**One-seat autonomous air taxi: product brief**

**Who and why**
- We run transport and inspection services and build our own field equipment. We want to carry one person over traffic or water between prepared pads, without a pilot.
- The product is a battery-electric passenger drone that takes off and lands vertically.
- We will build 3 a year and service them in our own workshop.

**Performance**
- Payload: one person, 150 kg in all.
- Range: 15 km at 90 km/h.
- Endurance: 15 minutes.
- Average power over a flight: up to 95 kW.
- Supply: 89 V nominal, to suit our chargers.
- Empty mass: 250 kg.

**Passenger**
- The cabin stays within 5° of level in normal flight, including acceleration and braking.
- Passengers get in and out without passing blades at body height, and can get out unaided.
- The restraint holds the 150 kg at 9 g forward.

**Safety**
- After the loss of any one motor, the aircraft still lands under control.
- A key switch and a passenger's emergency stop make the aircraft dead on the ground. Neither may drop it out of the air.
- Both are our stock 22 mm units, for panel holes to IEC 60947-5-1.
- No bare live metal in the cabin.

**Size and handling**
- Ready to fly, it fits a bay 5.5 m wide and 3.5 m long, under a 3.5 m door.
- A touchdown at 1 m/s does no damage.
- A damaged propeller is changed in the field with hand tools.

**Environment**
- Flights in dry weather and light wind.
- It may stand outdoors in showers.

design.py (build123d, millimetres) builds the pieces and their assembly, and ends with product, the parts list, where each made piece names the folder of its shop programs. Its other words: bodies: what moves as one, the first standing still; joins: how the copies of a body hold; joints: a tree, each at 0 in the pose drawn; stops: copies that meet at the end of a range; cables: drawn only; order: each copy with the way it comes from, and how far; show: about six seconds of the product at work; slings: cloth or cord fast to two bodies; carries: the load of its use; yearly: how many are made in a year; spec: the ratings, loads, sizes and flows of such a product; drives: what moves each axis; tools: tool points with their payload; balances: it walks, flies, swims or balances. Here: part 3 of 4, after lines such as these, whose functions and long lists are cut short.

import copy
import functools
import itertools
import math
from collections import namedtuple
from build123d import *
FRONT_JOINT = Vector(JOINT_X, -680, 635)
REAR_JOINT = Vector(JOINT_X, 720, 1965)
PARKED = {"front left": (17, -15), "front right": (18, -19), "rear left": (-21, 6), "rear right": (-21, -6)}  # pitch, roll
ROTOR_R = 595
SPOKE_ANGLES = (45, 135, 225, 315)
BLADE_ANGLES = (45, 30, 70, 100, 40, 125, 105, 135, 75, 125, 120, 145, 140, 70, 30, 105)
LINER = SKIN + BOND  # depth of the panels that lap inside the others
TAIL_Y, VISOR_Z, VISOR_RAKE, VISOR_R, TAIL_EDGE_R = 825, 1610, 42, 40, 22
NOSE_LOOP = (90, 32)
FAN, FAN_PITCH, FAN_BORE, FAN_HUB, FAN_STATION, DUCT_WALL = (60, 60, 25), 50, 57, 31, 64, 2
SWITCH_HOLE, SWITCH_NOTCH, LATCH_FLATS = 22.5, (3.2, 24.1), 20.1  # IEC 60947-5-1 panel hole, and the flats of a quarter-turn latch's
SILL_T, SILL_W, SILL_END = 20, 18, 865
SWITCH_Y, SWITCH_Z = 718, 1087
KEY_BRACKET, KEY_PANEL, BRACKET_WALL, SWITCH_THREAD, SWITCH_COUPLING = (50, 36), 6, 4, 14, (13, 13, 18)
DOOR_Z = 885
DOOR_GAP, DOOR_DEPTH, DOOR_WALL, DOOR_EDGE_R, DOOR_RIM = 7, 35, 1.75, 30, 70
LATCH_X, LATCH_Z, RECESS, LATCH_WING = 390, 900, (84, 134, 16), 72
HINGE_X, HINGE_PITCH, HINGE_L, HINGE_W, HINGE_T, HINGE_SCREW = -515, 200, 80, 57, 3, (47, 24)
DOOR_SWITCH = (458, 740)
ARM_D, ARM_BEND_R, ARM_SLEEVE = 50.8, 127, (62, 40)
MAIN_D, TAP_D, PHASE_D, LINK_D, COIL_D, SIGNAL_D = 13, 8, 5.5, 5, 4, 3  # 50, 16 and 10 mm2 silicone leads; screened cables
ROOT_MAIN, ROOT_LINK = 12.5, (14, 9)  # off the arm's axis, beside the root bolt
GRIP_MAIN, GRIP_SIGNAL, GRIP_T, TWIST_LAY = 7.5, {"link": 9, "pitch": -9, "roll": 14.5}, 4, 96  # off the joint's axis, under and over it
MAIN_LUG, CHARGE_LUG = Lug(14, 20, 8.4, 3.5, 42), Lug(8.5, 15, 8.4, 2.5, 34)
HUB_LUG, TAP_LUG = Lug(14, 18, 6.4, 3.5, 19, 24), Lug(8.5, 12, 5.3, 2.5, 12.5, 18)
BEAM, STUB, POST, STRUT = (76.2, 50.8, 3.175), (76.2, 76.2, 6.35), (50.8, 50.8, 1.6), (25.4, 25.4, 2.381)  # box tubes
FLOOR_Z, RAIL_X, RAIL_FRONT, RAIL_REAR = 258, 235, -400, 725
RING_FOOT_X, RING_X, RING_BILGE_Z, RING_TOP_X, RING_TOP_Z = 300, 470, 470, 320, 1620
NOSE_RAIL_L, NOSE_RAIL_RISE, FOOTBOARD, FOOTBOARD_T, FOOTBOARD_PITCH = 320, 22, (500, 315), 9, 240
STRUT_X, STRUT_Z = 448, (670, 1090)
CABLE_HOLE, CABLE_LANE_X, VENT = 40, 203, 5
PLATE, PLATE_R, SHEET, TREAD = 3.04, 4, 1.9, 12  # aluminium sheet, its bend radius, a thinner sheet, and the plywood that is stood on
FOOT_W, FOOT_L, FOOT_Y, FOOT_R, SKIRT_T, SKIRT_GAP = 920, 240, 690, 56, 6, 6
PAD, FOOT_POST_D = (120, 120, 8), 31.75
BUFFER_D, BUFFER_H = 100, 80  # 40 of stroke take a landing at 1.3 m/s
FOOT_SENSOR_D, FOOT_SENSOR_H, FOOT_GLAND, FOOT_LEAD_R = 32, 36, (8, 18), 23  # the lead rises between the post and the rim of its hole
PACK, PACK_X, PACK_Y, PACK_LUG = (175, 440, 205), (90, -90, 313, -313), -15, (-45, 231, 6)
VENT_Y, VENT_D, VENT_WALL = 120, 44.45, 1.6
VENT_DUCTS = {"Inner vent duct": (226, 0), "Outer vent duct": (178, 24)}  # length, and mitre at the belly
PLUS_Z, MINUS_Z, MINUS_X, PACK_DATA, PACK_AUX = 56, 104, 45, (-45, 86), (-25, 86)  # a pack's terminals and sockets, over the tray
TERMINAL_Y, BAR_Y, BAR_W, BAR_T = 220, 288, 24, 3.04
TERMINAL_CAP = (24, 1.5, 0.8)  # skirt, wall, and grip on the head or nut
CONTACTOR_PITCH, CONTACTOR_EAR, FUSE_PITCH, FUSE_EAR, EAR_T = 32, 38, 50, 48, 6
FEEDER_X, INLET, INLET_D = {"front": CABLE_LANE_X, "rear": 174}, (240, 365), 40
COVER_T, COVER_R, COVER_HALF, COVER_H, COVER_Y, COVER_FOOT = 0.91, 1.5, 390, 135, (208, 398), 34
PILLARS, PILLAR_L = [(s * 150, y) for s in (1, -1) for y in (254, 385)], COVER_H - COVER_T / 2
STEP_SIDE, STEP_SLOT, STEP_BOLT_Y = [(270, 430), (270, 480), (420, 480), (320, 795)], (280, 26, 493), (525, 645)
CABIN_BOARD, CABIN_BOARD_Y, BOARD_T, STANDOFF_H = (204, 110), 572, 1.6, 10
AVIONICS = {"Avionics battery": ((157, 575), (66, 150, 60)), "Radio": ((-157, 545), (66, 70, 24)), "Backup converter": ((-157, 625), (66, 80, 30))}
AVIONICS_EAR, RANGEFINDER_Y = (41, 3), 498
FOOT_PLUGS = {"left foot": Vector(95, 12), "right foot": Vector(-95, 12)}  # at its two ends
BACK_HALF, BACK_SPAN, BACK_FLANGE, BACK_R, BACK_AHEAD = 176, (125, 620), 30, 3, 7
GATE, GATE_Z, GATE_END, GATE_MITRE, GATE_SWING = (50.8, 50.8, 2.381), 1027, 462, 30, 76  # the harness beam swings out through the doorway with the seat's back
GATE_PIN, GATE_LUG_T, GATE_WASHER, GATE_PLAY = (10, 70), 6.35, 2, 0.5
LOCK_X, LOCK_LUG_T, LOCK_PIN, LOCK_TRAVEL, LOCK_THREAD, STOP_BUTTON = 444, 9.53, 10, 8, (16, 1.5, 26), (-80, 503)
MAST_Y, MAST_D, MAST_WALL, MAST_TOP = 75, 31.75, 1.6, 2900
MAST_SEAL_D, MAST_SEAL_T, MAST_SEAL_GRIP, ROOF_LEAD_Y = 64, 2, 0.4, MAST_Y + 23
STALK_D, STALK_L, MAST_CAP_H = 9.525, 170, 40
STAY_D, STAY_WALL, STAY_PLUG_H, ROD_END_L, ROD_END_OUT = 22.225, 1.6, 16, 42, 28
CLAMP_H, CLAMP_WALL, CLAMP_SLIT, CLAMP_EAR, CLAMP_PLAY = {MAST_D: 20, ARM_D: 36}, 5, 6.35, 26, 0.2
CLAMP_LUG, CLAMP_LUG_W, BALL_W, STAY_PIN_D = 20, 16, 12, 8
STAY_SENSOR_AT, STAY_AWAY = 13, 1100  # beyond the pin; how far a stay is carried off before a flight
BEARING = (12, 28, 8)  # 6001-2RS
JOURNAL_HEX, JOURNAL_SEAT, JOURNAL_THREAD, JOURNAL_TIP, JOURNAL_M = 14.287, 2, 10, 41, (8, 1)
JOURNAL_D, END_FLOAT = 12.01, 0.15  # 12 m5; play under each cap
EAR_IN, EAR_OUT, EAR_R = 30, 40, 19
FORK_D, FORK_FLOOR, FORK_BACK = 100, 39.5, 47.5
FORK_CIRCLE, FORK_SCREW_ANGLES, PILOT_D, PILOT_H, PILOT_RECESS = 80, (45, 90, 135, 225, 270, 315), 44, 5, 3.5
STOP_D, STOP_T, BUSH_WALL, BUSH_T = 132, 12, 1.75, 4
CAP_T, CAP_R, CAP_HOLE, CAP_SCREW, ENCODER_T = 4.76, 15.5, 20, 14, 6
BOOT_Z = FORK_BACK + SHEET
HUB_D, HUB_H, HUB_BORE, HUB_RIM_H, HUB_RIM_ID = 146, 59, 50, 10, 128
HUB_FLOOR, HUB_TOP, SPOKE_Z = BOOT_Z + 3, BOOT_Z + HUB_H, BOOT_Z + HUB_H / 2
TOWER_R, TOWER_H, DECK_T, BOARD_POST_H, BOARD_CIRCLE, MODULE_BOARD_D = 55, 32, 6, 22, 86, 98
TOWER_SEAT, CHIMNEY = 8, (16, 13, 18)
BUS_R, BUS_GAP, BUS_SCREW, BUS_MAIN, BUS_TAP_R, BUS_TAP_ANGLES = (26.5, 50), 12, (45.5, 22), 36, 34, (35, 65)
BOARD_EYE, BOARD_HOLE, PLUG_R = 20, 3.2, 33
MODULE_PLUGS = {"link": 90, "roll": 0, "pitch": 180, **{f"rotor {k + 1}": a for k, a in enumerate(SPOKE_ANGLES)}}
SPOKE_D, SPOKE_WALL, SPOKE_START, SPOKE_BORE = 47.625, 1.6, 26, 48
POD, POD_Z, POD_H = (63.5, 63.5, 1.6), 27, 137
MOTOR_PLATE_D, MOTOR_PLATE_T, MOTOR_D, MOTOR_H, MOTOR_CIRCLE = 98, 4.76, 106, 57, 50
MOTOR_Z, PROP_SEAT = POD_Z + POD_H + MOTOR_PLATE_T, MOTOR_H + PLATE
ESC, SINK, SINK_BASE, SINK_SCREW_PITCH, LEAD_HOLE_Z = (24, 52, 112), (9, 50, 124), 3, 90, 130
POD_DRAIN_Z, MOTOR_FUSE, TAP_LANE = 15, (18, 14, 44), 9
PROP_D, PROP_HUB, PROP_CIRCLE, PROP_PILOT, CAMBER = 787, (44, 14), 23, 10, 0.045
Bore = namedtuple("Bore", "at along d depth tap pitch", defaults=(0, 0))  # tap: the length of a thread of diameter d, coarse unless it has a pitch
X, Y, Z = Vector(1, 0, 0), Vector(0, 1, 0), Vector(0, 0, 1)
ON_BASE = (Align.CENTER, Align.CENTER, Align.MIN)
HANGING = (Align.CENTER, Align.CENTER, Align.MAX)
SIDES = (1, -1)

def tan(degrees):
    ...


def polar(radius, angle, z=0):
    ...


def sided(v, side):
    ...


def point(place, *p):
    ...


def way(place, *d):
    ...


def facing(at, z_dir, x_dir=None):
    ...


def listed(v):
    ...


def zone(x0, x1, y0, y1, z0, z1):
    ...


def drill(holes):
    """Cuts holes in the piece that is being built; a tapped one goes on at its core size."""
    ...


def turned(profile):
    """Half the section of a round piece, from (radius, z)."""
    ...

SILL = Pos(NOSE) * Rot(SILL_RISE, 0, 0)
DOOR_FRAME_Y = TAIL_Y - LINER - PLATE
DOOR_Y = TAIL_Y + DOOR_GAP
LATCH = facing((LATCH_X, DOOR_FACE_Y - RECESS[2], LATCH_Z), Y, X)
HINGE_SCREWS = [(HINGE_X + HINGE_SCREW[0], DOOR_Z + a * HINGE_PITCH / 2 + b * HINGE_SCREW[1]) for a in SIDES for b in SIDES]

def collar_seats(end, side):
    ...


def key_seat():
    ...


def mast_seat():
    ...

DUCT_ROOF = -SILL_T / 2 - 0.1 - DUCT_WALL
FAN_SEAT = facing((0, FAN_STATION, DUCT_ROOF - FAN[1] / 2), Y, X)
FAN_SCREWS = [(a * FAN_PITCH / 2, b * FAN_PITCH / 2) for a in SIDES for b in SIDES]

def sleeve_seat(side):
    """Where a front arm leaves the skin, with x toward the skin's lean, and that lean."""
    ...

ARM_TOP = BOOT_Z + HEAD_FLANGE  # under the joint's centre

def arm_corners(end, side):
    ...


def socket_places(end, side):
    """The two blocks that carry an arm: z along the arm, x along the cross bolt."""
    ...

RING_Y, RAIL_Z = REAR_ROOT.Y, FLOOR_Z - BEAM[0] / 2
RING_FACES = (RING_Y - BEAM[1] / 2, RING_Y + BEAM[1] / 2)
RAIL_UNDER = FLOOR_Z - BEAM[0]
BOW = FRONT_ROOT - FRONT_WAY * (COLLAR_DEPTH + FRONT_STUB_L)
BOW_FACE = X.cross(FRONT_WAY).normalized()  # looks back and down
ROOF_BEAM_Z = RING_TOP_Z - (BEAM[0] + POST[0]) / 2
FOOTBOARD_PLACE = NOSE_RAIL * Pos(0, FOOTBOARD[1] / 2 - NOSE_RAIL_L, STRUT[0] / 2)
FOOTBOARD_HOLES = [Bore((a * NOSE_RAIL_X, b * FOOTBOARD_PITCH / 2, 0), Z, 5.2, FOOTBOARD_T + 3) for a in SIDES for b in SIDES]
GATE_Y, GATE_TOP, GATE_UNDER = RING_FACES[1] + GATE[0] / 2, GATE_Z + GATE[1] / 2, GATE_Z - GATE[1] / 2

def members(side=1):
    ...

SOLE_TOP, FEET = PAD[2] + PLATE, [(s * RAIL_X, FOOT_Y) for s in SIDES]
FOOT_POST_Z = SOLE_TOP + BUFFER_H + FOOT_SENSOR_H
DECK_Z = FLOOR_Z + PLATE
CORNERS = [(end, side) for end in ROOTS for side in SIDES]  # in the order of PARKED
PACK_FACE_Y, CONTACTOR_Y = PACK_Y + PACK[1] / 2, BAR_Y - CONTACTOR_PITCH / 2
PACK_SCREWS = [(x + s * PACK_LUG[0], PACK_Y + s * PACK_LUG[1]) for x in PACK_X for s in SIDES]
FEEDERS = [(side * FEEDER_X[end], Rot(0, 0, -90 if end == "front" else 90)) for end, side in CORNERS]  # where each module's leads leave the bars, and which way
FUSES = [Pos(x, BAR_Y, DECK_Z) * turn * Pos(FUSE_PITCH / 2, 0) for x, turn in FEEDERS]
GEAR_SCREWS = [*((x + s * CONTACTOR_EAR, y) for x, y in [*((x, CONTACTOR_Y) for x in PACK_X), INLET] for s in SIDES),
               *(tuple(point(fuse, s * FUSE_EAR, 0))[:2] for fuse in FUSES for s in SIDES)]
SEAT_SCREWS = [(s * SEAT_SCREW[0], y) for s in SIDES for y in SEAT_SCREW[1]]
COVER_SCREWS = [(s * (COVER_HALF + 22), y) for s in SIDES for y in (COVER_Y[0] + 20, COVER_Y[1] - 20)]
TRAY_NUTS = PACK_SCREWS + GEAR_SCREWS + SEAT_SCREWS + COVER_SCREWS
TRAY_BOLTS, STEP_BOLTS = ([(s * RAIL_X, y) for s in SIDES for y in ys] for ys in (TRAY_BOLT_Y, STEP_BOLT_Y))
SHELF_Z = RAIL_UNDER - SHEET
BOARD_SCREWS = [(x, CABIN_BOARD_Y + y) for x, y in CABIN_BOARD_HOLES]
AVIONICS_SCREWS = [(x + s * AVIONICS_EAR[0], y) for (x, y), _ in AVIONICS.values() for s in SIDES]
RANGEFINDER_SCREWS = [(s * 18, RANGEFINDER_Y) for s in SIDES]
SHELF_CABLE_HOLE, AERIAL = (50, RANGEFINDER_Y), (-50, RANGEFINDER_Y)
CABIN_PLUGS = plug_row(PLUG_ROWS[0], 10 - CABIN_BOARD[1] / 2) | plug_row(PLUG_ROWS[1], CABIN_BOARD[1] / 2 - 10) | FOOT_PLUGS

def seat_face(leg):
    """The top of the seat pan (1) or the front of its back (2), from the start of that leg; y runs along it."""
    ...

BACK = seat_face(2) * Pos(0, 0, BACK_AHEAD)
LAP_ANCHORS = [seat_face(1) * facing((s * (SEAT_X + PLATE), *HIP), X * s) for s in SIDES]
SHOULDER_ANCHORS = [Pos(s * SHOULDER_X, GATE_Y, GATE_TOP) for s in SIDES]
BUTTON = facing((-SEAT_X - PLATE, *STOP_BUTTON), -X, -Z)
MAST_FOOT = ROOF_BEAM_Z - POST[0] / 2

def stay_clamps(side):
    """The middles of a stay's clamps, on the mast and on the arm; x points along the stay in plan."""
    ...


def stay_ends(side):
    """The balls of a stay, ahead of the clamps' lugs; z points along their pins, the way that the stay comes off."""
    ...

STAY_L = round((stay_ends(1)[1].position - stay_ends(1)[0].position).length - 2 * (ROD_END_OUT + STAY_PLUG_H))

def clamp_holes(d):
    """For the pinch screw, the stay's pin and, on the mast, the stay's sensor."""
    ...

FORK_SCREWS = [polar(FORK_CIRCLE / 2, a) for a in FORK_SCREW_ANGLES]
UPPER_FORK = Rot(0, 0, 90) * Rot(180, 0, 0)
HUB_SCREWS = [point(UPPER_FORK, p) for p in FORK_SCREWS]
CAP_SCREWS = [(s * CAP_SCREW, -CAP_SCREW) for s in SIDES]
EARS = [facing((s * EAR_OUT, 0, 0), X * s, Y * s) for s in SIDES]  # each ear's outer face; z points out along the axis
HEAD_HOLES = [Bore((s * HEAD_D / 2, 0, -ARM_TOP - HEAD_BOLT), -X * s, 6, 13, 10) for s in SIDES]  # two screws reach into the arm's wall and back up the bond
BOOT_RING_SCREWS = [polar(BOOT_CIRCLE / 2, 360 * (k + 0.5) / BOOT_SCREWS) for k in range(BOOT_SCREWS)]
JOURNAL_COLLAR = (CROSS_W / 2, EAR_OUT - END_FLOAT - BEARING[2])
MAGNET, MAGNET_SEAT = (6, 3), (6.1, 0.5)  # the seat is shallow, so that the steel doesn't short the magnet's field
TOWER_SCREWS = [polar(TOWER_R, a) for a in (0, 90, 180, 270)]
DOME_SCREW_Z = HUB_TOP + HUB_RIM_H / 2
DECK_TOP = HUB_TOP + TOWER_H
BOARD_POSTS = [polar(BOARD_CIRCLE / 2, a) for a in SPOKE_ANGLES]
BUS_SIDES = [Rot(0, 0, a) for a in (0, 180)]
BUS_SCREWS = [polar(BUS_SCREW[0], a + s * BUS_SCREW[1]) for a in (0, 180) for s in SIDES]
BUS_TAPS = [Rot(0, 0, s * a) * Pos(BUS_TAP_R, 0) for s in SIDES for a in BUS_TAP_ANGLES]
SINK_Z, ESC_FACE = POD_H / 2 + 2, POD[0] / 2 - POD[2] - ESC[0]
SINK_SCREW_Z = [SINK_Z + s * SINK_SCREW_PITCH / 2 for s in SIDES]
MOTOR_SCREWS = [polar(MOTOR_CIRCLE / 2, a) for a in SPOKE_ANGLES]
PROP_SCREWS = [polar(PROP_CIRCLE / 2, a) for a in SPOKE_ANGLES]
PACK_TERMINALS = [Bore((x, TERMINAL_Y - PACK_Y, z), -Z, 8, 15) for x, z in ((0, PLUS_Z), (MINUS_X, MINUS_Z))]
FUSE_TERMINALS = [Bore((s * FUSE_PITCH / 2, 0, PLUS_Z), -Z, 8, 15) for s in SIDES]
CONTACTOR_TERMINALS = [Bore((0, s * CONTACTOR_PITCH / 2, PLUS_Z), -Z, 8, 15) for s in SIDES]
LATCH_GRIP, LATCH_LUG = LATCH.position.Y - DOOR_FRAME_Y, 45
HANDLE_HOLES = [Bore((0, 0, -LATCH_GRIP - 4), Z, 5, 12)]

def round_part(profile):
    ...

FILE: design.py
def make_latch_handle():
    with BuildPart() as handle:
        revolve(turned([(0, -LATCH_GRIP), (5, -LATCH_GRIP), (5, 3.05), (12, 3.05), (12, 7), (0, 7)]))
        revolve(turned([(4, 0.3), (8.7, 0.3), (8.7, 4), (4, 4)]), revolution_arc=LATCH_LUG)  # ends the quarter turn
        with BuildSketch(Plane.XY.offset(6)):
            SlotOverall(LATCH_WING, 10, rotation=90)
        extrude(amount=RECESS[2] - 6)
        with Locations((0, 0, -LATCH_GRIP)):
            Box(7, 7, 4, align=HANGING)
        drill(HANDLE_HOLES)
    return handle.part


def make_latch_cam():  # with the inside grip
    with BuildPart() as cam:
        with BuildSketch(Plane.XY.offset(-LATCH_GRIP)):
            with Locations((25, 0)):
                RectangleRounded(78, 30, 8)
            Rectangle(7, 7, mode=Mode.SUBTRACT)
        extrude(amount=-4)
        with BuildSketch(Plane.YZ.offset(44)):  # the ramp draws the door onto its seal, with 2.4 N m
            Polygon(*((y, -LATCH_GRIP - z) for y, z in ((6, 0), (-14, 3.3), (-16, 3.3), (-16, 0))), align=None)
        extrude(amount=25, dir=X, mode=Mode.SUBTRACT)
        add(zone(12, 62, -2, 2, -LATCH_GRIP - 26, -LATCH_GRIP - 3))
    return cam.part


def switch_head(front):  # key and mushroom are drawn fast to it
    """For a 22 mm panel hole with its notch; its square end takes the contact block."""
    with BuildPart() as head:
        revolve(turned([(0, -SWITCH_THREAD), (11, -SWITCH_THREAD), (11, 0), (15, 0), *front]))
        Box(*SWITCH_COUPLING, align=HANGING)
        Box(12.6, SWITCH_NOTCH[0] - 0.2, 3, align=(Align.MIN, Align.CENTER, Align.MAX))
    return head.part


def contact_block():  # clips on behind the nut
    with BuildPart() as block:
        with Locations((0, 0, -SWITCH_THREAD)):
            Box(30, 34, 6, align=HANGING)
            Box(10, 40, 31, align=HANGING)
        Box(*SWITCH_COUPLING, align=HANGING, mode=Mode.SUBTRACT)
    return block.part


def make_emergency_stop():  # sunk in a guard collar, so that a gripping hand can't press it
    return switch_head([(27, 0), (27, 44), (25, 44), (25, 3), (15, 3), (15, 11), (9, 11), (9, 20), (20, 24), (20, 33), (12, 38), (0, 39)])


def make_key_switch():
    with BuildPart() as switch:
        add(switch_head([(14, 9), (0, 9)]))
        with BuildSketch(Plane.XZ):
            with Locations((0, 21)):
                RectangleRounded(22, 30, 8)
        extrude(amount=1.2, both=True)
    return switch.part


def make_door_switch():  # inductive, M8 x 1
    return round_part([(0, -30), (4, -30), (4, 0), (6.5, 0), (6.5, 5), (0, 5)])


def make_stay_sensor():  # inductive, M8 x 1; it sees the rod end
    return round_part([(0, -30), (4, -30), (4, 0), (0, 0)])


def make_gate_pin():
    r, knurl, length = GATE_PIN[0] / 2 - 0.02, GATE_PIN[0] / 2 + 0.03, GATE_PIN[1]
    return round_part([(0, -length), (r - 1, -length), (r, 1.5 - length), (r, -GATE_LUG_T), (knurl, 1 - GATE_LUG_T), (knurl, 0), (r + 2.5, 0), (r + 1.5, 3), (0, 3)])


def make_lock_pin_body():
    with BuildPart() as body:
        Cylinder(LOCK_THREAD[0] / 2, LOCK_THREAD[2], align=HANGING)
        with BuildSketch():
            RegularPolygon(19 / 2, 6, major_radius=False)
        extrude(amount=8)
        Hole(3.03)
        drill([Bore((0, 0, -LOCK_THREAD[2]), Z, LOCK_PIN + 0.06, 12 + LOCK_TRAVEL)])
    return body.part


def make_lock_pin():  # its spring is not drawn
    r, tip, shoulder = LOCK_PIN / 2, -LOCK_THREAD[2] - LOCK_TRAVEL, 12 - LOCK_THREAD[2]
    return round_part([(0, tip), (r - 0.8, tip), (r, tip + 0.8), (r, shoulder), (3, shoulder), (3, 8), (9.5, 8), (10, 18), (15.5, 26), (14, 32), (7, 37), (0, 37)])


def make_stay_pin():  # captive in the rod end; its two balls are drawn pressed in
    r, length = STAY_PIN_D / 2 - 0.02, BALL_W + CLAMP_LUG_W + 8
    return round_part([(0, -length), (r - 1.2, -length), (r, 1.2 - length), (r, 0), (5.5, 0), (5.5, 14), (11, 17), (11, 20), (4, 20), (4, 25), (0, 25)])


def make_rod_end_body():
    with BuildPart() as body:
        Cylinder(12, 9)
        with BuildSketch(Plane.YZ):
            Circle(4)
        extrude(amount=ROD_END_L)
        Sphere(7.97, mode=Mode.SUBTRACT)
    return body.part


def make_rod_end_ball():
    with BuildPart() as ball:
        Sphere(7.94)
        Box(20, 20, BALL_W, mode=Mode.INTERSECT)
        Hole(4)
    return ball.part


# ---- Standard parts: head diameter, head height and key size by thread

HEADS = {"ISO4762": {3: (5.5, 3, 2.5), 4: (7, 4, 3), 5: (8.5, 5, 4), 6: (10, 6, 5), 8: (13, 8, 6)},
         "ISO7380": {4: (7.6, 2.2, 2.5), 5: (9.5, 2.75, 3), 6: (10.5, 3.3, 4), 8: (14, 4.4, 5), 10: (17.5, 5.5, 6)},
         "ISO10642": {5: (11.2, 3.1, 3)}, "TAPPING": {2.9: (5.5, 2.4, 2), 4.2: (8, 3.5, 2.5), 4.8: (9.1, 4, 3)}}
NUTS = {"ISO7040 M6": (6, 10, 7), "ISO7040 M8": (8, 13, 9.2), "ISO4035 M8": (8, 13, 4), "ISO4035 M8x1": (8, 13, 4)}
SLEEVES = {"CLINCH M4": [(2, -0.9), (2.7, -0.9), (2.7, 0), (3.95, 0), (3.95, 2), (2, 2)],
           "CLINCH M5": [(2.5, -0.9), (3.2, -0.9), (3.2, 0), (4.35, 0), (4.35, 2), (2.5, 2)],
           "CLINCH M6": [(3, -0.9), (4.35, -0.9), (4.35, 0), (5.5, 0), (5.5, 4), (3, 4)],
           f"STANDOFF M3x{STANDOFF_H}": [(1.5, 0), (2.1, 0), (2.1, STANDOFF_H), (1.5, STANDOFF_H)],
           "ISO7089 M10": [(5.25, 0), (10, 0), (10, GATE_WASHER), (5.25, GATE_WASHER)]}

FASTENERS = {  # machine screws without a lock nut, and the journals, are set with thread locker, which is not listed as a join
    "Collar screw": "TAPPING 4.8x13", "Fan screw": "TAPPING 4.2x32", "Footboard screw": "TAPPING 4.8x19", "Foot screw": "ISO7380 M10x16", "Tray clinch nut": "CLINCH M6",
    "Tray screw": "ISO4762 M8x20", "Pillar screw": "ISO7380 M6x16", "Tread screw": "ISO7380 M6x25", "Pack screw": "ISO4762 M6x16", "Switchgear screw": "ISO4762 M6x16",
    "Terminal screw": "ISO4762 M8x16", "Lug bolt": "ISO4762 M8x20", "Lug nut": "ISO7040 M8", "Cover screw": "ISO4762 M6x12", "Floor screw": "ISO7380 M8x30",
    "Shelf screw": "ISO4762 M8x16", "Shelf clinch nut": "CLINCH M4", "Standoff": f"STANDOFF M3x{STANDOFF_H}", "Cabin board screw": "ISO4762 M3x8",
    "Avionics screw": "ISO4762 M4x10", "Aerial nut": "ISO4035 M8x1", "Seat screw": "ISO4762 M6x12", "Gate washer": "ISO7089 M10",
    "Harness screw": "ISO7380 M8x16", "Harness nut": "ISO7040 M8", "Hinge screw": "ISO10642 M5x12", "Hinge clinch nut": "CLINCH M5", "Latch screw": "ISO7380 M5x10",
    "Door switch nut": "ISO4035 M8x1", "Mast bolt": "ISO4762 M6x60", "Mast nut": "ISO7040 M6", "Clamp screw": "ISO4762 M6x25", "Stay sensor nut": "ISO4035 M8x1",
    "Rod end nut": "ISO4035 M8", "Root bolt": "ISO4762 M8x90", "Root nut": "ISO7040 M8", "Head bolt": "ISO4762 M6x10", "Boot screw": "TAPPING 2.9x6.5",
    "Head screw": "ISO4762 M6x20", "Encoder screw": "ISO4762 M3x20", "Cap screw": "ISO4762 M3x12", "Hub screw": "ISO4762 M6x70",
    "Tower screw": "ISO4762 M4x16", "Bus screw": "TAPPING 2.9x13", "Hub lug screw": "ISO7380 M6x12", "Hub lug nut": "CLINCH M6", "Tap lug screw": "ISO7380 M5x10",
    "Tap lug nut": "CLINCH M5", "Module board screw": "TAPPING 2.9x9.5", "Dome screw": "ISO7380 M4x8", "Sink screw": "ISO4762 M4x12",
    "Motor screw": "ISO4762 M5x12", "Propeller screw": "ISO4762 M4x30"}


def nut(d, flats, height):
    with BuildPart() as part:
        with BuildSketch():
            RegularPolygon(flats / 2, 6, major_radius=False)
            Circle(d / 2, mode=Mode.SUBTRACT)
        extrude(amount=height)
    return part.part


@functools.cache
def standard(name):
    if name in NUTS:
        return nut(*NUTS[name])
    if name in SLEEVES:
        return round_part(SLEEVES[name])
    kind, size = name.split()
    d, length = map(float, size.lstrip("M").split("x"))
    across, high, key = HEADS[kind][d]
    r = across / 2
    head = {"ISO4762": [(d / 2, 0), (r, 0), (r, 0.9 * high), (0.9 * r, high)],
            "ISO7380": [(d / 2, 0), (r, 0), (0.9 * r, 0.4 * high), (0.42 * r, high)],
            "ISO10642": [(d / 2, -high), (r, 0)],
            "TAPPING": [(d / 2, 0), (r, 0), (r, 0.58 * high), (0.66 * r, high)]}[kind]
    tip = [(0.1 * d, -length), (d / 2, 0.8 * d - length)] if kind == "TAPPING" else [(0.39 * d, -length), (d / 2, 0.12 * d - length)]
    top = head[-1][1]
    with BuildPart() as screw:
        revolve(turned([(0, -length), *tip, *head, (0, top)]))
        with BuildSketch(Plane.XY.offset(top)):
            RegularPolygon(key / 2, 6, major_radius=False)
        extrude(amount=-0.55 * high, mode=Mode.SUBTRACT)
    return screw.part


def insulating_cap(held, height):
    """Pushed over a live screw head or nut; its skirt covers the bare metal round it."""
    skirt, wall, _ = TERMINAL_CAP
    with BuildPart() as cap:
        Cylinder(skirt / 2, wall, align=ON_BASE)
        Cylinder(held.bounding_box().max.X + wall, height + wall, align=ON_BASE)
        extrude(held, amount=height, mode=Mode.SUBTRACT)
    return cap.part


def make_terminal_cap():
    across, high, _ = HEADS["ISO4762"][8]
    with BuildSketch() as head:
        Circle((across - TERMINAL_CAP[2]) / 2)
    return insulating_cap(head.sketch, high)


def make_lug_nut_cap():  # deep enough for the bolt's end
    _, flats, high = NUTS[FASTENERS["Lug nut"]]
    with BuildSketch() as hexagon:
        RegularPolygon((flats - TERMINAL_CAP[2]) / 2, 6, major_radius=False)
    return insulating_cap(hexagon.sketch, high + 6)


# ======== Where every copy stands

JOINTS = [Pos(sided(FRONT_JOINT if end == "front" else REAR_JOINT, side)) for end, side in CORNERS]
CROSSES = [joint * Rot(pitch, 0, 0) for joint, (pitch, _) in zip(JOINTS, PARKED.values())]
MODULES = [cross * Rot(0, roll, 0) for cross, (_, roll) in zip(CROSSES, PARKED.values())]
FORKS = [fork for joint, module in zip(JOINTS, MODULES) for fork in (joint, module * UPPER_FORK)]
SPOKES = [module * Rot(0, 0, a) for module in MODULES for a in SPOKE_ANGLES]
PODS = [spoke * Pos(ROTOR_R, 0) for spoke in SPOKES]
ROTORS = [pod * Pos(0, 0, MOTOR_Z) * Rot(0, 0, a) for pod, a in zip(PODS, BLADE_ANGLES)]
SPINS = [(-1) ** (k + (m in (1, 2))) for m in range(4) for k in range(4)]  # 1 is counter-clockwise from above
JOURNALS = [cross * turn * ear * Pos(0, 0, -EAR_OUT) for cross in CROSSES for turn in (Pos(), UPPER_FORK) for ear in EARS]
SOCKETS = [p for corner in CORNERS for p in socket_places(*corner)]
HINGES = [Pos(HINGE_X, DOOR_Y, DOOR_Z + s * HINGE_PITCH / 2) for s in SIDES]
GATE_HINGE, SEAT_LOCK = Pos(-RING_X, GATE_Y), facing((LOCK_X, GATE_Y, GATE_UNDER - GATE_PLAY - LOCK_THREAD[2]), -Z, X)
KEY = SILL * facing(*key_seat())
BALLS = [ball for side in SIDES for ball in stay_ends(side)]
CLAMPS = [(clamp * Pos(0, 0, -height / 2), d) for side in SIDES for clamp, (d, height) in zip(stay_clamps(side), CLAMP_H.items())]
PACKS, CONTACTORS = ([Pos(x, y, DECK_Z) for x in PACK_X] for y in (PACK_Y, CONTACTOR_Y))
PLUS_BAR, MINUS_BAR = Pos(0, BAR_Y, DECK_Z + PLUS_Z), Pos(0, TERMINAL_Y, DECK_Z + MINUS_Z)
PLUS_LUGS, MINUS_LUGS = [fuse * Pos(FUSE_TERMINALS[0].at) for fuse in FUSES], [MINUS_BAR * Pos(x, 0, BAR_T) * turn for x, turn in FEEDERS]
CHARGE_LUGS = [bar * Pos(INLET[0], 0, BAR_T) * Rot(0, 0, 90) for bar in (PLUS_BAR, MINUS_BAR)]
BUS_PLATES = [module * Pos(0, 0, DECK_TOP) * side for module in MODULES for side in BUS_SIDES]
SHELF_TOP, CABIN_BOARD_Z, MODULE_BOARD_Z = SHELF_Z + SHEET, SHELF_Z + STANDOFF_H, DECK_TOP + BOARD_POST_H
TREAD_Z = DECK_Z + PILLAR_L + COVER_T
STALK_Z = MAST_TOP + MAST_CAP_H - 30


def each(parents, *locals_):
    return [parent * local for parent in parents for local in locals_]


def at(points, z, along=Z):
    return [facing(Vector(*p) + Z * z, along, X) for p in points]


def tube_end(name, side, far=1):
    m = members(side)[name]
    return m.place * facing(X * m.length * far, -X if far else X, Y)


def rod_end_place(k):
    return facing(BALLS[k].position, way(BALLS[k], Z), BALLS[k ^ 1].position - BALLS[k].position)


def bellows_place(k):
    up = way(MODULES[k], Z)
    return facing(JOINTS[k].position, Z, (up.X, up.Y, 0))


ROD_ENDS = [rod_end_place(k) for k in range(4)]
STAY_ENDS = [facing((BALLS[k].position + BALLS[k ^ 1].position) / 2, way(end, -X)) * Pos(0, 0, STAY_L / 2) for k, end in enumerate(ROD_ENDS)]
SEATS = each(FORKS, *EARS)
PLACES = {
    # cabin
    **{name: [SILL] for name in ("Tub", "Canopy", "Canopy outer ply", "Left side panel", "Right side panel", "Roof window", "Belly strap", "Tail", "Sill rail",
                                 "Left roof strap", "Right roof strap", "Nose duct")},
    "Cabin fan": [SILL * FAN_SEAT],
    "Fan screw": each([SILL * FAN_SEAT], *at(FAN_SCREWS, FAN[2])),
    **{f"{name.capitalize()} collar": [SILL] for name in PARKED},
    "Collar screw": [SILL * facing(p - n * LINER * (end == "rear"), n) for end, side in CORNERS for p, n in collar_seats(end, side)],
    **{name.capitalize(): [members(s)[name].place for s in SIDES[:1 if name.endswith(("beam", "bow", "brace", "hinge post")) else 2]] for name in members()},
    "Door strut": [Pos(0, 0, z) * members(s)["door strut"].place for s in SIDES for z in STRUT_Z],
    "Rail boss": at(TRAY_BOLTS + STEP_BOLTS, RAIL_UNDER),
    "Beam grommet": [facing(Vector(s * CABLE_LANE_X, BOW.Y, BOW.Z) + BOW_FACE * STUB[1] / 2, BOW_FACE) for s in SIDES],
    "Roof beam plug": [tube_end("roof beam", 1, far) for far in (0, 1)],
    **{f"{name.capitalize()} plug": [tube_end(name, s) for s in SIDES] for name in ("tail rail", "nose rail")},
    "Footboard": [FOOTBOARD_PLACE],
    "Footboard screw": each([FOOTBOARD_PLACE], *at((h.at for h in FOOTBOARD_HOLES), FOOTBOARD_T)),
    "Foot post": at(FEET, FOOT_POST_Z),
    "Foot sensor": [facing((*foot, SOLE_TOP + BUFFER_H), Z, -X * s) for foot, s in zip(FEET, SIDES)],
    "Foot buffer": at(FEET, SOLE_TOP),
    "Sole plate": [Pos(0, FOOT_Y, PAD[2])],
    "Sole pad": at(FEET, 0),
    "Foot screw": at(FEET, PAD[2], -Z),
    **{name: [Pos()] for name in ("Left foot skirt", "Right foot skirt", "Battery tray", "Power cover", "Seat pan", "Left seat side", "Right seat side",
                                  "Door frame", "Door ring", "Door skin", "Door seal", "Key bracket")},
    # supply, avionics and seat
    "Tray clinch nut": at(TRAY_NUTS, FLOOR_Z, -Z),
    "Tray screw": at(TRAY_BOLTS, DECK_Z),
    "Cover pillar": at(PILLARS, DECK_Z),
    "Pillar screw": at(PILLARS, FLOOR_Z, -Z),
    **{name: [facing((s * x, VENT_Y, DECK_Z), Z, X * s) for s in SIDES] for name, x in zip(VENT_DUCTS, PACK_X[::2])},
    "Battery pack": PACKS,
    "Pack screw": at(PACK_SCREWS, DECK_Z + PACK_LUG[2]),
    "Fuse": FUSES,
    "Contactor": CONTACTORS,
    "Charge inlet": at([INLET], DECK_Z),
    "Switchgear screw": at(GEAR_SCREWS, DECK_Z + EAR_T),
    "Pack link": each(PACKS, facing(PACK_TERMINALS[0].at, Z, Y)),
    "Plus bar": [PLUS_BAR],
    "Minus bar": [MINUS_BAR],
    "Main lug": PLUS_LUGS + MINUS_LUGS,
    "Charge lug": CHARGE_LUGS,
    "Main lug sleeve": PLUS_LUGS + MINUS_LUGS,
    "Charge lug sleeve": CHARGE_LUGS,
    "Lug bolt": each(CHARGE_LUGS, Pos(0, 0, CHARGE_LUG.palm)) + each(MINUS_LUGS, Pos(0, 0, MAIN_LUG.palm)),
    "Lug nut": each(CHARGE_LUGS + MINUS_LUGS, facing(-Z * BAR_T, -Z, X)),
    "Terminal screw": [unit * Pos(terminal.at) * Pos(0, 0, BAR_T) for units, terminals in ((PACKS, PACK_TERMINALS[::-1]), (CONTACTORS, CONTACTOR_TERMINALS), (FUSES, FUSE_TERMINALS[1:]))
                       for terminal in terminals for unit in units] + each(PLUS_LUGS, Pos(0, 0, MAIN_LUG.palm)),
    "Cover tread": [Pos(0, 0, TREAD_Z)],
    "Tread screw": at(PILLARS, TREAD_Z + TREAD),
    "Cover screw": at(COVER_SCREWS, DECK_Z + COVER_T),
    "Entry floor": [Pos(0, 0, FLOOR_Z)],
    "Avionics shelf": [Pos(0, 0, SHELF_Z)],
    "Floor screw": at(STEP_BOLTS, FLOOR_Z + TREAD),
    "Shelf screw": at(STEP_BOLTS, SHELF_Z, -Z),
    "Shelf grommet": at([SHELF_CABLE_HOLE], SHELF_TOP),
    "Standoff": at(BOARD_SCREWS, SHELF_Z),
    "Cabin board": [Pos(0, CABIN_BOARD_Y, CABIN_BOARD_Z)],
    "Cabin board screw": at(BOARD_SCREWS, CABIN_BOARD_Z + BOARD_T),
    **{name: [Pos(*xy, SHELF_TOP)] for name, (xy, _) in AVIONICS.items()},
    "Shelf clinch nut": at(AVIONICS_SCREWS, SHELF_Z, -Z),
    "Avionics screw": at(AVIONICS_SCREWS, SHELF_TOP + AVIONICS_EAR[1]) + at(RANGEFINDER_SCREWS, SHELF_TOP),
    "Aerial": at([AERIAL], SHELF_Z),
    "Aerial nut": at([AERIAL], SHELF_TOP),
    "Rangefinder": [Pos(0, RANGEFINDER_Y, SHELF_Z)],
    "Seat screw": at(SEAT_SCREWS, DECK_Z + PLATE),
    "Seat back": [BACK],
    "Harness beam plug": [tube_end("harness beam", 1)],
    "Gate lug": each([GATE_HINGE], Pos(0, 0, GATE_TOP + GATE_PLAY), Pos(0, 0, GATE_UNDER - GATE_WASHER - GATE_LUG_T)),
    "Gate washer": [GATE_HINGE * Pos(0, 0, GATE_UNDER - GATE_WASHER)],
    "Gate pin": [GATE_HINGE * Pos(0, 0, GATE_TOP + GATE_PLAY + GATE_LUG_T)],
    "Lock lug": [Pos(LOCK_X, GATE_Y, GATE_UNDER - GATE_PLAY - LOCK_LUG_T)],
    **{name: [SEAT_LOCK] for name in ("Lock pin", "Lock pin body")},
    "Lock pin nut": [SEAT_LOCK * Pos(0, 0, LOCK_LUG_T - LOCK_THREAD[2])],
    "Seat cushion": [seat_face(1) * Pos(0, 195)],
    "Back cushion": [BACK * Pos(0, sum(BACK_SPAN) / 2)],
    "Lap belt": [seat_face(1)],
    "Shoulder strap": SHOULDER_ANCHORS,
    "Harness screw": each(LAP_ANCHORS + SHOULDER_ANCHORS, Pos(0, 0, 2)),
    "Harness nut": each(LAP_ANCHORS, facing(-Z * PLATE, -Z)) + each(SHOULDER_ANCHORS, facing(-Z * GATE[2], -Z)),
    # door and switches
    **{name: HINGES for name in ("Hinge fixed leaf", "Hinge moving leaf", "Hinge pin")},
    "Hinge screw": [facing((x, y, z), Y * s) for y, s in ((TAIL_Y + HINGE_T, 1), (DOOR_Y - HINGE_T, -1)) for x, z in HINGE_SCREWS],
    "Hinge clinch nut": [facing((x, y, z), Y * s) for y, s in ((DOOR_FRAME_Y, -1), (DOOR_Y + PLATE, 1)) for x, z in HINGE_SCREWS],
    **{name: [LATCH] for name in ("Latch housing", "Latch handle", "Latch cam")},
    "Latch screw": [LATCH * facing(HANDLE_HOLES[0].at, -Z)],
    "Panel nut": [unit * facing(-Z * panel, -Z) for unit, panel in ((KEY, KEY_PANEL), (BUTTON, PLATE), (LATCH, DOOR_WALL))],
    **{name: [KEY] for name in ("Key switch", "Key contacts")},
    **{name: [BUTTON] for name in ("Emergency stop", "Stop contacts")},
    "Door switch": [facing((DOOR_SWITCH[0], TAIL_Y, DOOR_SWITCH[1]), Y)],
    "Door switch nut": [facing((DOOR_SWITCH[0], DOOR_FRAME_Y, DOOR_SWITCH[1]), -Y)],
    # mast and stays
    "Mast": [Pos(0, MAST_Y, MAST_FOOT)],
    "Mast seal": [Pos(0, 0, -LINER / way(mast_seat(), Z).Z) * mast_seat()],
    "Mast spacer": [facing((s * (POST[0] / 2 - POST[2]), MAST_Y, ROOF_BEAM_Z), -X * s) for s in SIDES],
    "Mast bolt": [facing((POST[0] / 2, MAST_Y, ROOF_BEAM_Z), X)],
    "Mast nut": [facing((-POST[0] / 2, MAST_Y, ROOF_BEAM_Z), -X)],
    "Mast cap": [Pos(0, MAST_Y, MAST_TOP)],
    "Antenna stalk": [Pos(0, MAST_Y, STALK_Z)],
    "Satellite receiver": [Pos(0, MAST_Y, STALK_Z + STALK_L)],
    "Mast clamp": [place for place, _ in CLAMPS[::2]],
    "Arm clamp": [place for place, _ in CLAMPS[1::2]],
    "Clamp screw": [place * facing(clamp_holes(d)[0].at, Y) for place, d in CLAMPS],
    "Rod end ball": BALLS,
    "Rod end body": ROD_ENDS,
    "Stay pin": each(BALLS, Pos(0, 0, BALL_W / 2)),
    "Stay sensor": each(BALLS[::2], Pos(STAY_SENSOR_AT, 0, -BALL_W / 2)),
    "Stay sensor nut": each(BALLS[::2], facing((STAY_SENSOR_AT, 0, -BALL_W / 2 - CLAMP_LUG_W), -Z, Y)),
    "Rod end nut": each(STAY_ENDS, Pos(0, 0, STAY_PLUG_H)),
    "Stay plug": STAY_ENDS,
    "Stay": each(STAY_ENDS[::2], Pos(0, 0, -STAY_L)),
    # arms and universal joints
    **{f"{name.capitalize()} arm": [Pos()] for name in PARKED},
    "Arm socket": SOCKETS,
    "Arm bush": SOCKETS[1::2],
    "Arm seal": each(JOINTS, Pos(0, 0, -ARM_TOP - GRIP_T)),
    "Arm sleeve": [sleeve_seat(side)[0] for side in SIDES],
    "Root bolt": each(SOCKETS[1::2], facing(-X * STUB[1] / 2, -X)),
    "Root nut": each(SOCKETS[1::2], facing(X * STUB[1] / 2, X)),
    "Arm head": JOINTS,
    "Head bolt": each(JOINTS, *(facing(h.at, -h.along) for h in HEAD_HOLES)),
    "Head screw": each(JOINTS, *at(FORK_SCREWS, -ARM_TOP, -Z)),
    "Lower boot plate": each(JOINTS, Pos(0, 0, -BOOT_Z)),
    "Boot ring": each(JOINTS, Pos(0, 0, -FORK_BACK)),
    "Boot screw": each(JOINTS, *at(BOOT_RING_SCREWS, -BOOT_Z, -Z)),
    "Boot plate": each(FORKS[1::2], Pos(0, 0, -BOOT_Z)),
    "Fork": FORKS,
    "Stop ring": each(FORKS[1::2], Pos(0, 0, -FORK_BACK)),
    "Stop collar": JOINTS,
    "Cable bush": each(FORKS, Pos(0, 0, -FORK_FLOOR - BUSH_T)),
    "Cross": CROSSES,
    "Cross liner": CROSSES,
    "Journal": JOURNALS,
    "Bearing inner ring": each(JOURNALS, Pos(0, 0, JOURNAL_COLLAR[1])),
    "Bearing outer ring": each(SEATS, Pos(0, 0, -END_FLOAT - BEARING[2])),
    "Bearing cap": SEATS,

    "Magnet": each(JOURNALS[::2], Pos(0, 0, JOURNAL_TIP - MAGNET_SEAT[1])),
    "Encoder": each(SEATS[::2], Pos(0, 0, CAP_T)),
    "Encoder screw": each(SEATS[::2], *at(CAP_SCREWS, CAP_T + ENCODER_T)),
    "Cap screw": each(SEATS[1::2], *at(CAP_SCREWS, CAP_T)),
    "Front left bellows": [bellows_place(0)],
    "Front right bellows": [bellows_place(1)],
    "Rear bellows": [bellows_place(2), bellows_place(3)],
    # modules
    "Hub": MODULES,
    "Hub screw": each(MODULES, *at(HUB_SCREWS, HUB_TOP)),
    "Hub tower": each(MODULES, Pos(0, 0, HUB_TOP)),
    "Lead grip": each(MODULES, Pos(0, 0, HUB_FLOOR)),
    "Tower screw": each(MODULES, *at(TOWER_SCREWS, HUB_TOP + TOWER_SEAT)),
    "Bus plate": BUS_PLATES,
    "Bus screw": each(MODULES, *at(BUS_SCREWS, DECK_TOP + BAR_T)),
    **{f"{name}{piece}": each(each(BUS_PLATES, *eyes), place) for name, lug, eyes in (("Hub lug", HUB_LUG, [Pos(BUS_MAIN, 0)]), ("Tap lug", TAP_LUG, BUS_TAPS))
       for piece, place in (("", Pos(0, 0, BAR_T)), (" screw", Pos(0, 0, BAR_T + lug.palm)), (" nut", Rot(180, 0, 0)))},
    "Module board": each(MODULES, Pos(0, 0, MODULE_BOARD_Z)),
    "Module board screw": each(MODULES, *at(BOARD_POSTS, MODULE_BOARD_Z + BOARD_T)),
    "Dome": each(MODULES, Pos(0, 0, HUB_TOP)),
    "Dome screw": each(SPOKES, facing((HUB_D / 2, 0, DOME_SCREW_Z), X)),
    "Spoke": each(SPOKES, facing((SPOKE_START, 0, SPOKE_Z), X, Z)),
    "Pod": each(PODS, Pos(0, 0, POD_Z)),
    "Pod saddle": each(PODS, facing((-POD[0] / 2, 0, SPOKE_Z), -X, Z)),
    "Pod plug": each(PODS, Pos(0, 0, POD_Z)),
    "Pod grommet": each(PODS, facing((-POD[0] / 2, 0, LEAD_HOLE_Z), -X)),
    "Motor plate": each(PODS, Pos(0, 0, POD_Z + POD_H)),
    "Speed controller": each(PODS, Pos(ESC_FACE + ESC[0] / 2, 0, POD_Z + SINK_Z - ESC[2] / 2)),
    "Motor fuse": each(PODS, Pos(ESC_FACE - MOTOR_FUSE[0] / 2, TAP_LANE, SPOKE_Z + 14 - MOTOR_FUSE[2])),
    "Heat sink": each(PODS, Pos(POD[0] / 2, 0, POD_Z + SINK_Z)),
    "Sink screw": each(PODS, *(facing((POD[0] / 2 + SINK_BASE, 0, POD_Z + z), X) for z in SINK_SCREW_Z)),
    "Motor stator": each(PODS, Pos(0, 0, MOTOR_Z)),
    "Motor screw": each(PODS, *at(MOTOR_SCREWS, POD_Z + POD_H, -Z)),
    "Motor rotor": ROTORS,
    "Propeller adapter": each(ROTORS, Pos(0, 0, MOTOR_H)),
    **{name: [r * Pos(0, 0, PROP_SEAT + PROP_HUB[1] / 2) for r, s in zip(ROTORS, SPINS) if s == spin] for name, spin in (("CCW propeller", 1), ("CW propeller", -1))},
    "Propeller plate": each(ROTORS, Pos(0, 0, PROP_SEAT + PROP_HUB[1])),
    "Propeller screw": each(ROTORS, *at(PROP_SCREWS, PROP_SEAT + PROP_HUB[1] + PLATE)),
}
PLACES |= {"Terminal cap": PLACES["Terminal screw"] + PLACES["Lug bolt"], "Lug nut cap": PLACES["Lug nut"]}


def placed(name, part):
    return [place * part for place in PLACES[name]]


def fasteners(name):
    return placed(name, standard(FASTENERS[name]))


# ======== Cables

Stop = namedtuple("Stop", "body at along")
RED, BLACK, GREY = "red rubber", "black rubber", "grey rubber"
SLOT_Y, PACK_SOCKET_Y = STEP_SLOT[2], PACK_FACE_Y + 4


def run(d, *corners, body="cabin", place=Pos()):
    """Straights from corner to corner, with bends of a little over three diameters."""
    corners = [point(place, *c) for c in corners]
    ways = [(b - a).normalized() for a, b in zip(corners, corners[1:])]
    stops = [Stop(body, corners[0], ways[0])]
    for before, corner, after, a, b in zip(corners, corners[1:], corners[2:], ways, ways[1:]):
        setback = min(3.2 * d * tan(a.get_angle(b) / 2), (corner - before).length, (after - corner).length)
        stops += [Stop(body, corner - a * setback, a), Stop(body, corner + b * setback, b)]
    return [*stops, Stop(body, corners[-1], ways[-1])]


def stop(body, place, p, along):
    return Stop(body, point(place, *p), way(place, along).normalized())


def cable(d, finish, *stops):
    kept = [a for a, b in zip(stops, stops[1:]) if (b.at - a.at).dot(b.along) > 0.5 or a.along.dot(b.along) < 0.9] + [stops[-1]]
    return {"d": d, "finish": finish, "through": [[s.body, listed(s.at), listed(s.along)] for s in kept]}


def beside_bolt(m, across):
    """An offset from the axis of arm m at its root, square to the cross bolt; positive is upward."""
    square = way(SOCKETS[2 * m], Y)
    return square * math.copysign(across, across * square.Z)


def up_the_arm(m, offset, at_head):
    """Follows every bend of the arm, and twists along its longest straight."""
    corners = arm_corners(*CORNERS[m])
    ways = [(b - a).normalized() for a, b in zip(corners, corners[1:])]
    stops = [Stop("cabin", corners[0] + offset, ways[0])]
    for corner, a, b in zip(corners[1:], ways, ways[1:]):
        bend, angle = Axis((0, 0, 0), a.cross(b)), a.get_angle(b)
        if corner is corners[-2]:
            offset = Vector(at_head).rotate(bend, -angle)
        start = corner - a * ARM_BEND_R * tan(angle / 2)
        centre = start + bend.direction.cross(a) * ARM_BEND_R
        stops += [Stop("cabin", centre + (start + offset - centre).rotate(bend, part), a.rotate(bend, part)) for part in (0, angle / 2, angle)]
        offset = offset.rotate(bend, angle)
    return [*stops, stop("cabin", JOINTS[m], at_head - Z * (ARM_TOP + GRIP_T / 2), Z)]


def twisted(m, r, start):
    """The leads make one turn about each other on their way through a joint, so that a tilt neither pulls nor pushes any of them."""
    (name, (pitch, roll)), stops = list(PARKED.items())[m], []
    for k, body in enumerate(("cabin", f"{name} cross", f"{name} cross", f"{name} module")):
        angle, leaning = start + 45 + 90 * k, JOINTS[m] * Rot(pitch * k / 3, roll * k / 3, 0)
        stops.append(stop(body, leaning, polar(r, angle, TWIST_LAY * (k - 1.5) / 4), polar(math.tau * r, angle + 90, TWIST_LAY)))
    return stops


def in_hub(m, p):
    return stop(f"{list(PARKED)[m]} module", MODULES[m], p, Z)


def to_module_board(m, plug, d):
    """Up the tower's chimney, through the board's eye, and over into its socket."""
    body, angle, top = f"{list(PARKED)[m]} module", MODULE_PLUGS[plug], MODULE_BOARD_Z + BOARD_T
    r = 0 if plug == "link" else 4.4
    gripped = [in_hub(m, (0, GRIP_SIGNAL[plug], HUB_FLOOR + z)) for z in (0, GRIP_T) if plug in GRIP_SIGNAL]
    corners = polar(r, angle, DECK_TOP - CHIMNEY[2] - 10), polar(r, angle, top + 22), polar(PLUG_R, angle, top + 22), polar(PLUG_R, angle, top)
    return gripped + run(d, *corners, body=body, place=MODULES[m])


def lug_mouth(place, lug):
    return point(place, (-lug.reach, 0, -lug.drop) if lug.drop else (lug.reach, 0, lug.barrel / 2))


def from_cabin_board(plug, height=None):
    """Corners from a socket of the cabin board; with a height, on through the slot in the floor."""
    x, y, _ = CABIN_PLUGS[plug] + Y * CABIN_BOARD_Y
    level = CABIN_BOARD_Z + (30 if y < CABIN_BOARD_Y else 45)
    slot = SLOT_Y + math.copysign(6, y - CABIN_BOARD_Y)
    corners = [(x, y, CABIN_BOARD_Z + BOARD_T), (x, y, level)] + [(x, slot, level), (x, slot, DECK_Z + (height or 0))] * bool(height)
    return [Vector(*c) for c in corners]


def to_arm(m, start, offset, lane):
    """Corners from the power cover to the inner end of arm m: forward between the packs, or up the side post."""
    (end, side), out = CORNERS[m], way(SOCKETS[2 * m], Z)
    mouth = arm_corners(end, side)[0] + offset
    if end == "rear":
        x, y, bend = side * (RING_X - 47), RING_Y + lane, mouth - out * (60 + offset.Z)
        return [(x, y, RING_BILGE_Z + 20), (x, y, 950), bend - Z * 85, bend, mouth]
    in_beam = Vector(side * (CABLE_LANE_X + lane), BOW.Y, BOW.Z) + (offset - X * offset.X if not lane else Vector())
    low = in_beam + BOW_FACE * ((in_beam.Z - start) / -BOW_FACE.Z)
    return [low, in_beam, sided(BOW, side) + offset, mouth]


def supply_cables(m):
    (end, side), x, cables = CORNERS[m], PACK_X[m], []
    for pole, colour, lugs in ((1, RED, PLUS_LUGS), (-1, BLACK, MINUS_LUGS)):
        start, lane, angle = lug_mouth(lugs[m], MAIN_LUG), -9 * pole * (end == "rear"), 90 - 90 * pole * side
        offset, behind_cover = beside_bolt(m, -ROOT_MAIN * pole), [(start.X, RING_Y + lane, start.Z)] * (end == "rear")
        hub_lug = lug_mouth(Rot(0, 0, angle) * Pos(BUS_MAIN, 0, DECK_TOP + BAR_T), HUB_LUG)
        cables.append(cable(MAIN_D, colour, *run(MAIN_D, start, *behind_cover, *to_arm(m, start.Z, offset, lane)), *up_the_arm(m, offset, polar(GRIP_MAIN, angle)),
                            *twisted(m, MAIN_D / 2, angle), in_hub(m, polar(GRIP_MAIN, angle, HUB_FLOOR + GRIP_T / 2)), in_hub(m, hub_lug)))
    leaving, offset = from_cabin_board(f"link {m + 1}", 80 if end == "front" else 36), way(SOCKETS[2 * m], *ROOT_LINK)
    x0, _, z = leaving[-1]
    aside = [(x0, 455, z), (side * (CABLE_LANE_X + 13), 410, z)] if end == "front" else [(x0, RING_Y, z), (side * 290, RING_Y, z)]
    link = run(LINK_D, *leaving, *aside, *to_arm(m, z, offset, 13 * (end == "front")))
    cables.append(cable(LINK_D, GREY, *link, *up_the_arm(m, offset, Y * GRIP_SIGNAL["link"]), *twisted(m, GRIP_MAIN, 90), *to_module_board(m, "link", LINK_D)))
    for plug, d, (to_x, to_y, height) in (("coil", COIL_D, (x - side * 16, CONTACTOR_Y + 23, 45)), ("pack", LINK_D, (x + PACK_DATA[0], PACK_SOCKET_Y, PACK_DATA[1]))):
        *leaving, up = from_cabin_board(f"{plug} {m + 1}", height)
        cables.append(cable(d, GREY, *run(d, *leaving, up, (up.X, 445, up.Z), (to_x, 402, up.Z), (to_x, to_y, up.Z))))
    return cables


def charge_cables():
    starts = [lug_mouth(lug, CHARGE_LUG) for lug in CHARGE_LUGS]
    return [cable(TAP_D, colour, *run(TAP_D, start, (start.X, INLET[1] - INLET_D / 2, start.Z))) for start, colour in zip(starts, (RED, BLACK))]


def encoder_cables(m):
    """Each lies on its own fork's floor as far as the main leads; the pitch encoder's crosses the joint in their twist."""
    out, floor, cables = EAR_OUT + CAP_T + ENCODER_T / 2, 2 * SIGNAL_D - FORK_FLOOR, []
    for plug, body, fork, s in (("pitch", "cabin", FORKS[2 * m], -1), ("roll", f"{list(PARKED)[m]} module", FORKS[2 * m + 1], 1)):
        round_ear = [(out, 0, -EAR_R), (out, 0, floor), (EAR_OUT + SIGNAL_D, 25 * s, floor), (25, 25 * s, floor)]
        inward = [(13, -13, floor)] if plug == "pitch" else [(11, 4, floor), (13, 1, 2 - FORK_BACK)]
        onward = twisted(m, GRIP_MAIN, -90)[1:] * (plug == "pitch")
        cables.append(cable(SIGNAL_D, GREY, *run(SIGNAL_D, *round_ear, *inward, body=body, place=fork), *onward, *to_module_board(m, plug, SIGNAL_D)))
    return cables


def rotor_cables(k):
    m, n = divmod(k, 4)
    body, spoke, pod = f"{list(PARKED)[m]} module", SPOKES[k], PODS[k]
    turn, near_pole = (-1) ** n, CORNERS[m][1] * (1 if n in (0, 3) else -1)
    cables = []
    for s, angle in ((-1, BUS_TAP_ANGLES[0]), (1, 180 - BUS_TAP_ANGLES[1])):  # from the near bus plate, and under the tower's wall from the far one
        pole, lane = -s * near_pole, s * turn
        lug = lug_mouth(Rot(0, 0, turn * (angle - SPOKE_ANGLES[0])) * Pos(BUS_TAP_R, 0, DECK_TOP + BAR_T), TAP_LUG)
        midway = (ROTOR_R / 2, TAP_LANE * (lane + pole) / 2, SPOKE_Z + 5 * (lane - pole) / 2)
        along = [(FORK_CIRCLE / 2, (TAP_LANE + 2) * lane, SPOKE_Z + 2 * turn * (1 + s)), midway, (ROTOR_R + ESC_FACE - MOTOR_FUSE[0] * (pole > 0), TAP_LANE * pole, SPOKE_Z)]
        cables.append(cable(TAP_D, RED if pole > 0 else BLACK, stop(body, spoke, lug, -Z), *(stop(body, spoke, p, X) for p in along)))
    signal = run(SIGNAL_D, (ROTOR_R + ESC_FACE, -6, SPOKE_Z - 13), (22, -6, SPOKE_Z - 13), (14, 0, SPOKE_Z + 10), body=body, place=spoke)
    cables.append(cable(SIGNAL_D, GREY, *signal, *to_module_board(m, f"rotor {n + 1}", SIGNAL_D)))
    for y, dz in ((-3, 1.5), (0, -3.4), (3, 1.5)):
        low, high, x = LEAD_HOLE_Z + dz, MOTOR_Z + 4.5, -MOTOR_D / 2 - 1
        loop = [((ESC_FACE, y, low), -X), ((x, y, low), -X), ((x - (high - low) / 2, 1.5 * y, (low + high) / 2), Z), ((x, 2 * y, high), X)]
        cables.append(cable(PHASE_D, BLACK, *(stop(body, pod, *s) for s in loop)))
    return cables


def avionics_cables():
    def to_unit(plug, name, dx, dy):
        (x, y), (_, _, h) = AVIONICS[name]
        socket, up = from_cabin_board(plug)
        return LINK_D, [socket, up, (x + dx, y + dy, up.Z), (x + dx, y + dy, SHELF_TOP + h)]

    def under_shelf(plug, dx, z):
        (socket, up), (x, y) = from_cabin_board(plug), SHELF_CABLE_HOLE
        return [socket, up - Z * 6, (x + dx, y, up.Z - 6), (x + dx, y, z)]

    def up_the_ring(plug, side, out):
        *leaving, up = from_cabin_board(plug, 12 + out % 20)
        return [*leaving, up, (side * (RING_X + out - 140), RING_FACES[1] + 4, up.Z), (side * (RING_X + out), RING_FACES[1] + 4, RING_BILGE_Z)]

    def to_contacts(switch, k):
        return [point(switch, 0, y, -30 - 8 * k) for y in (-55, -20)]

    def to_roof(plug, out):
        *rise, (x, y, z) = up_the_ring(plug, -1, out)
        behind = RING_Y + STUB[0] / 2 + out - 25
        return [*rise, (x, y, z), (x, y, 1060), (x, behind, 1130), (x, behind, 1250), Vector(-RING_TOP_X - 20, behind, MAST_FOOT - 18)]

    (socket, up), ((x, _), (w, _, _)) = from_cabin_board("battery"), AVIONICS["Avionics battery"]
    cables = [(LINK_D, [socket, up, (x - w / 2, up.Y, up.Z)]), to_unit("radio", "Radio", 20, 0), to_unit("radio stop", "Radio", 0, 20), to_unit("converter", "Backup converter", 20, 0),
              (SIGNAL_D, [*under_shelf("rangefinder", -2, SHELF_Z - 14), (24, RANGEFINDER_Y, SHELF_Z - 14)])]
    (x, y), (_, length, h) = AVIONICS["Radio"]
    z = SHELF_TOP + h - 4
    cables.append((SIGNAL_D, [(x, y - length / 2, z), (x, AERIAL[1], z), (*AERIAL, z), (*AERIAL, SHELF_Z + 10)]))
    *leaving, (x, y, z) = under_shelf("fan", 2, RAIL_UNDER - 20)
    cables.append((SIGNAL_D, [*leaving, (x, y, z), (x, -450, z), (x, -800, 330), *(point(SILL * FAN_SEAT, side, 0, FAN[2] - 3) for side in (x, FAN[0] / 2))]))
    (x, y), (_, _, h) = AVIONICS["Backup converter"]
    aux, under = Vector(PACK_X[1] + PACK_AUX[0], PACK_SOCKET_Y, DECK_Z + PACK_AUX[1]), FLOOR_Z - 12
    cables.append((COIL_D, [(x, y, SHELF_TOP + h), (x, y, under), (aux.X, SLOT_Y, under), (aux.X, SLOT_Y, aux.Z), aux]))
    *leaving, up = from_cabin_board("charge", 52)
    cables.append((SIGNAL_D, [*leaving, up, (up.X, 415, up.Z), (INLET[0], 415, up.Z), (INLET[0], INLET[1] + INLET_D / 2, up.Z)]))
    for k, lane in enumerate("AB"):
        rise = up_the_ring(f"key {lane}", 1, 22 + 6 * k)
        cables.append((COIL_D, [*rise, (*rise[-1][:2], SWITCH_Z - 70), *to_contacts(KEY, k)]))
        *leaving, up = from_cabin_board(f"stop {lane}", COVER_H - 14)
        x, y, over_packs = 3 - 6 * k, PACK_SOCKET_Y + 4, DECK_Z + PACK[2] + 16
        cables.append((COIL_D, [*leaving, up, (x, BAR_Y, up.Z), (x, y, up.Z), (x, y, over_packs), (x, y - 60, over_packs), *to_contacts(BUTTON, 1 - k)]))
    rise, (x, z) = up_the_ring("door", 1, 14), DOOR_SWITCH
    cables.append((SIGNAL_D, [*rise, (*rise[-1][:2], z), (x, 600, z), (x, TAIL_Y - 30, z)]))
    for plug, sensor in zip(FOOT_PLUGS, PLACES["Foot sensor"]):
        (socket, up), gland = from_cabin_board(plug), point(sensor, FOOT_LEAD_R, 0, (FOOT_SENSOR_H + FOOT_GLAND[1]) / 2)
        under_rail = Vector(gland.X, FOOT_Y, RAIL_UNDER - 12)
        cables.append((SIGNAL_D, [socket, up, (up.X, FOOT_Y, up.Z), under_rail + way(sensor, 1, 0, 1) * (up.Z - under_rail.Z), under_rail, gland]))
    *rise, roof = to_roof("satellite", 42)
    cables.append((COIL_D, [*rise, roof, (0, roof.Y, roof.Z), (0, MAST_Y + 9, roof.Z), (0, MAST_Y + 9, MAST_FOOT + 100), (0, MAST_Y, MAST_FOOT + 300), (0, MAST_Y, STALK_Z + STALK_L)]))
    for plug, side, sensor in zip(("left stay", "right stay"), SIDES, PLACES["Stay sensor"]):
        *rise, roof = to_roof(plug, 49 + 2 * side)
        beside_beam, seal = 2 * side - POST[0], Vector(side * SIGNAL_D / 2, ROOF_LEAD_Y, mast_seat().position.Z)
        cables.append((SIGNAL_D, [*rise, roof, (beside_beam, roof.Y, roof.Z), (beside_beam, seal.Y + 60, seal.Z - 50), seal - Z * 30, seal + Z * 30,
                                  point(sensor, 0, 0, -45) - Z * 25, point(sensor, 0, 0, -45), point(sensor, 0, 0, -30)]))
    return [cable(d, GREY, *run(d, *corners)) for d, corners in cables]


def nose_loop():
    """A loop of thin cord stands up from the notch, in front of the canopy."""
    half, high = NOSE_LOOP[0] / 2, NOSE_LOOP[1]
    loop = [((half, SILL_W, DUCT_ROOF - 2), -Y), ((half, -3, 0), Z), ((0, -3, high), -X), ((-half, -3, 0), -Z), ((-half, SILL_W, DUCT_ROOF - 2), Y)]
    return cable(1.5, "grey fabric", *(stop("cabin", SILL, *s) for s in loop))


# ======== Order of assembly

def every(*names):
    return [f"{name}-{k + 1}" for name in names for k in range(len(PLACES[name]))]


def share(k, parts, *names):
    """The copies that belong to the k-th of so many equal parts of the aircraft."""
    return [c for name in names for c in every(name)[k * len(PLACES[name]) // parts:(k + 1) * len(PLACES[name]) // parts]]


def place_of(copy_name):
    name, number = copy_name.rsplit("-", 1)
    return PLACES[name][int(number) - 1]


def put(copies, along, travel):
    return [{"put": [copies] if isinstance(copies, str) else copies, "from": listed(along.normalized()), "travel": travel}]


def slide(copies, *moves):
    return [{"put": copies, "path": [listed(m) for m in moves]}]


def fit(copies, travel=40, own=Z):
    """Each copy comes along one of its own axes; those that come the same way go in together."""
    ways = {}
    for c in copies:
        ways.setdefault(tuple(listed(way(place_of(c), own))), []).append(c)
    return [{"put": together, "from": list(along), "travel": travel} for along, together in ways.items()]


def group(name, first, *steps):
    return [{"group": name, "steps": [{"put": first}, *(s for some in steps for s in some)]}]


def propeller(k):
    return f"{'CCW' if SPINS[k] > 0 else 'CW'} propeller-{SPINS[:k + 1].count(SPINS[k])}"
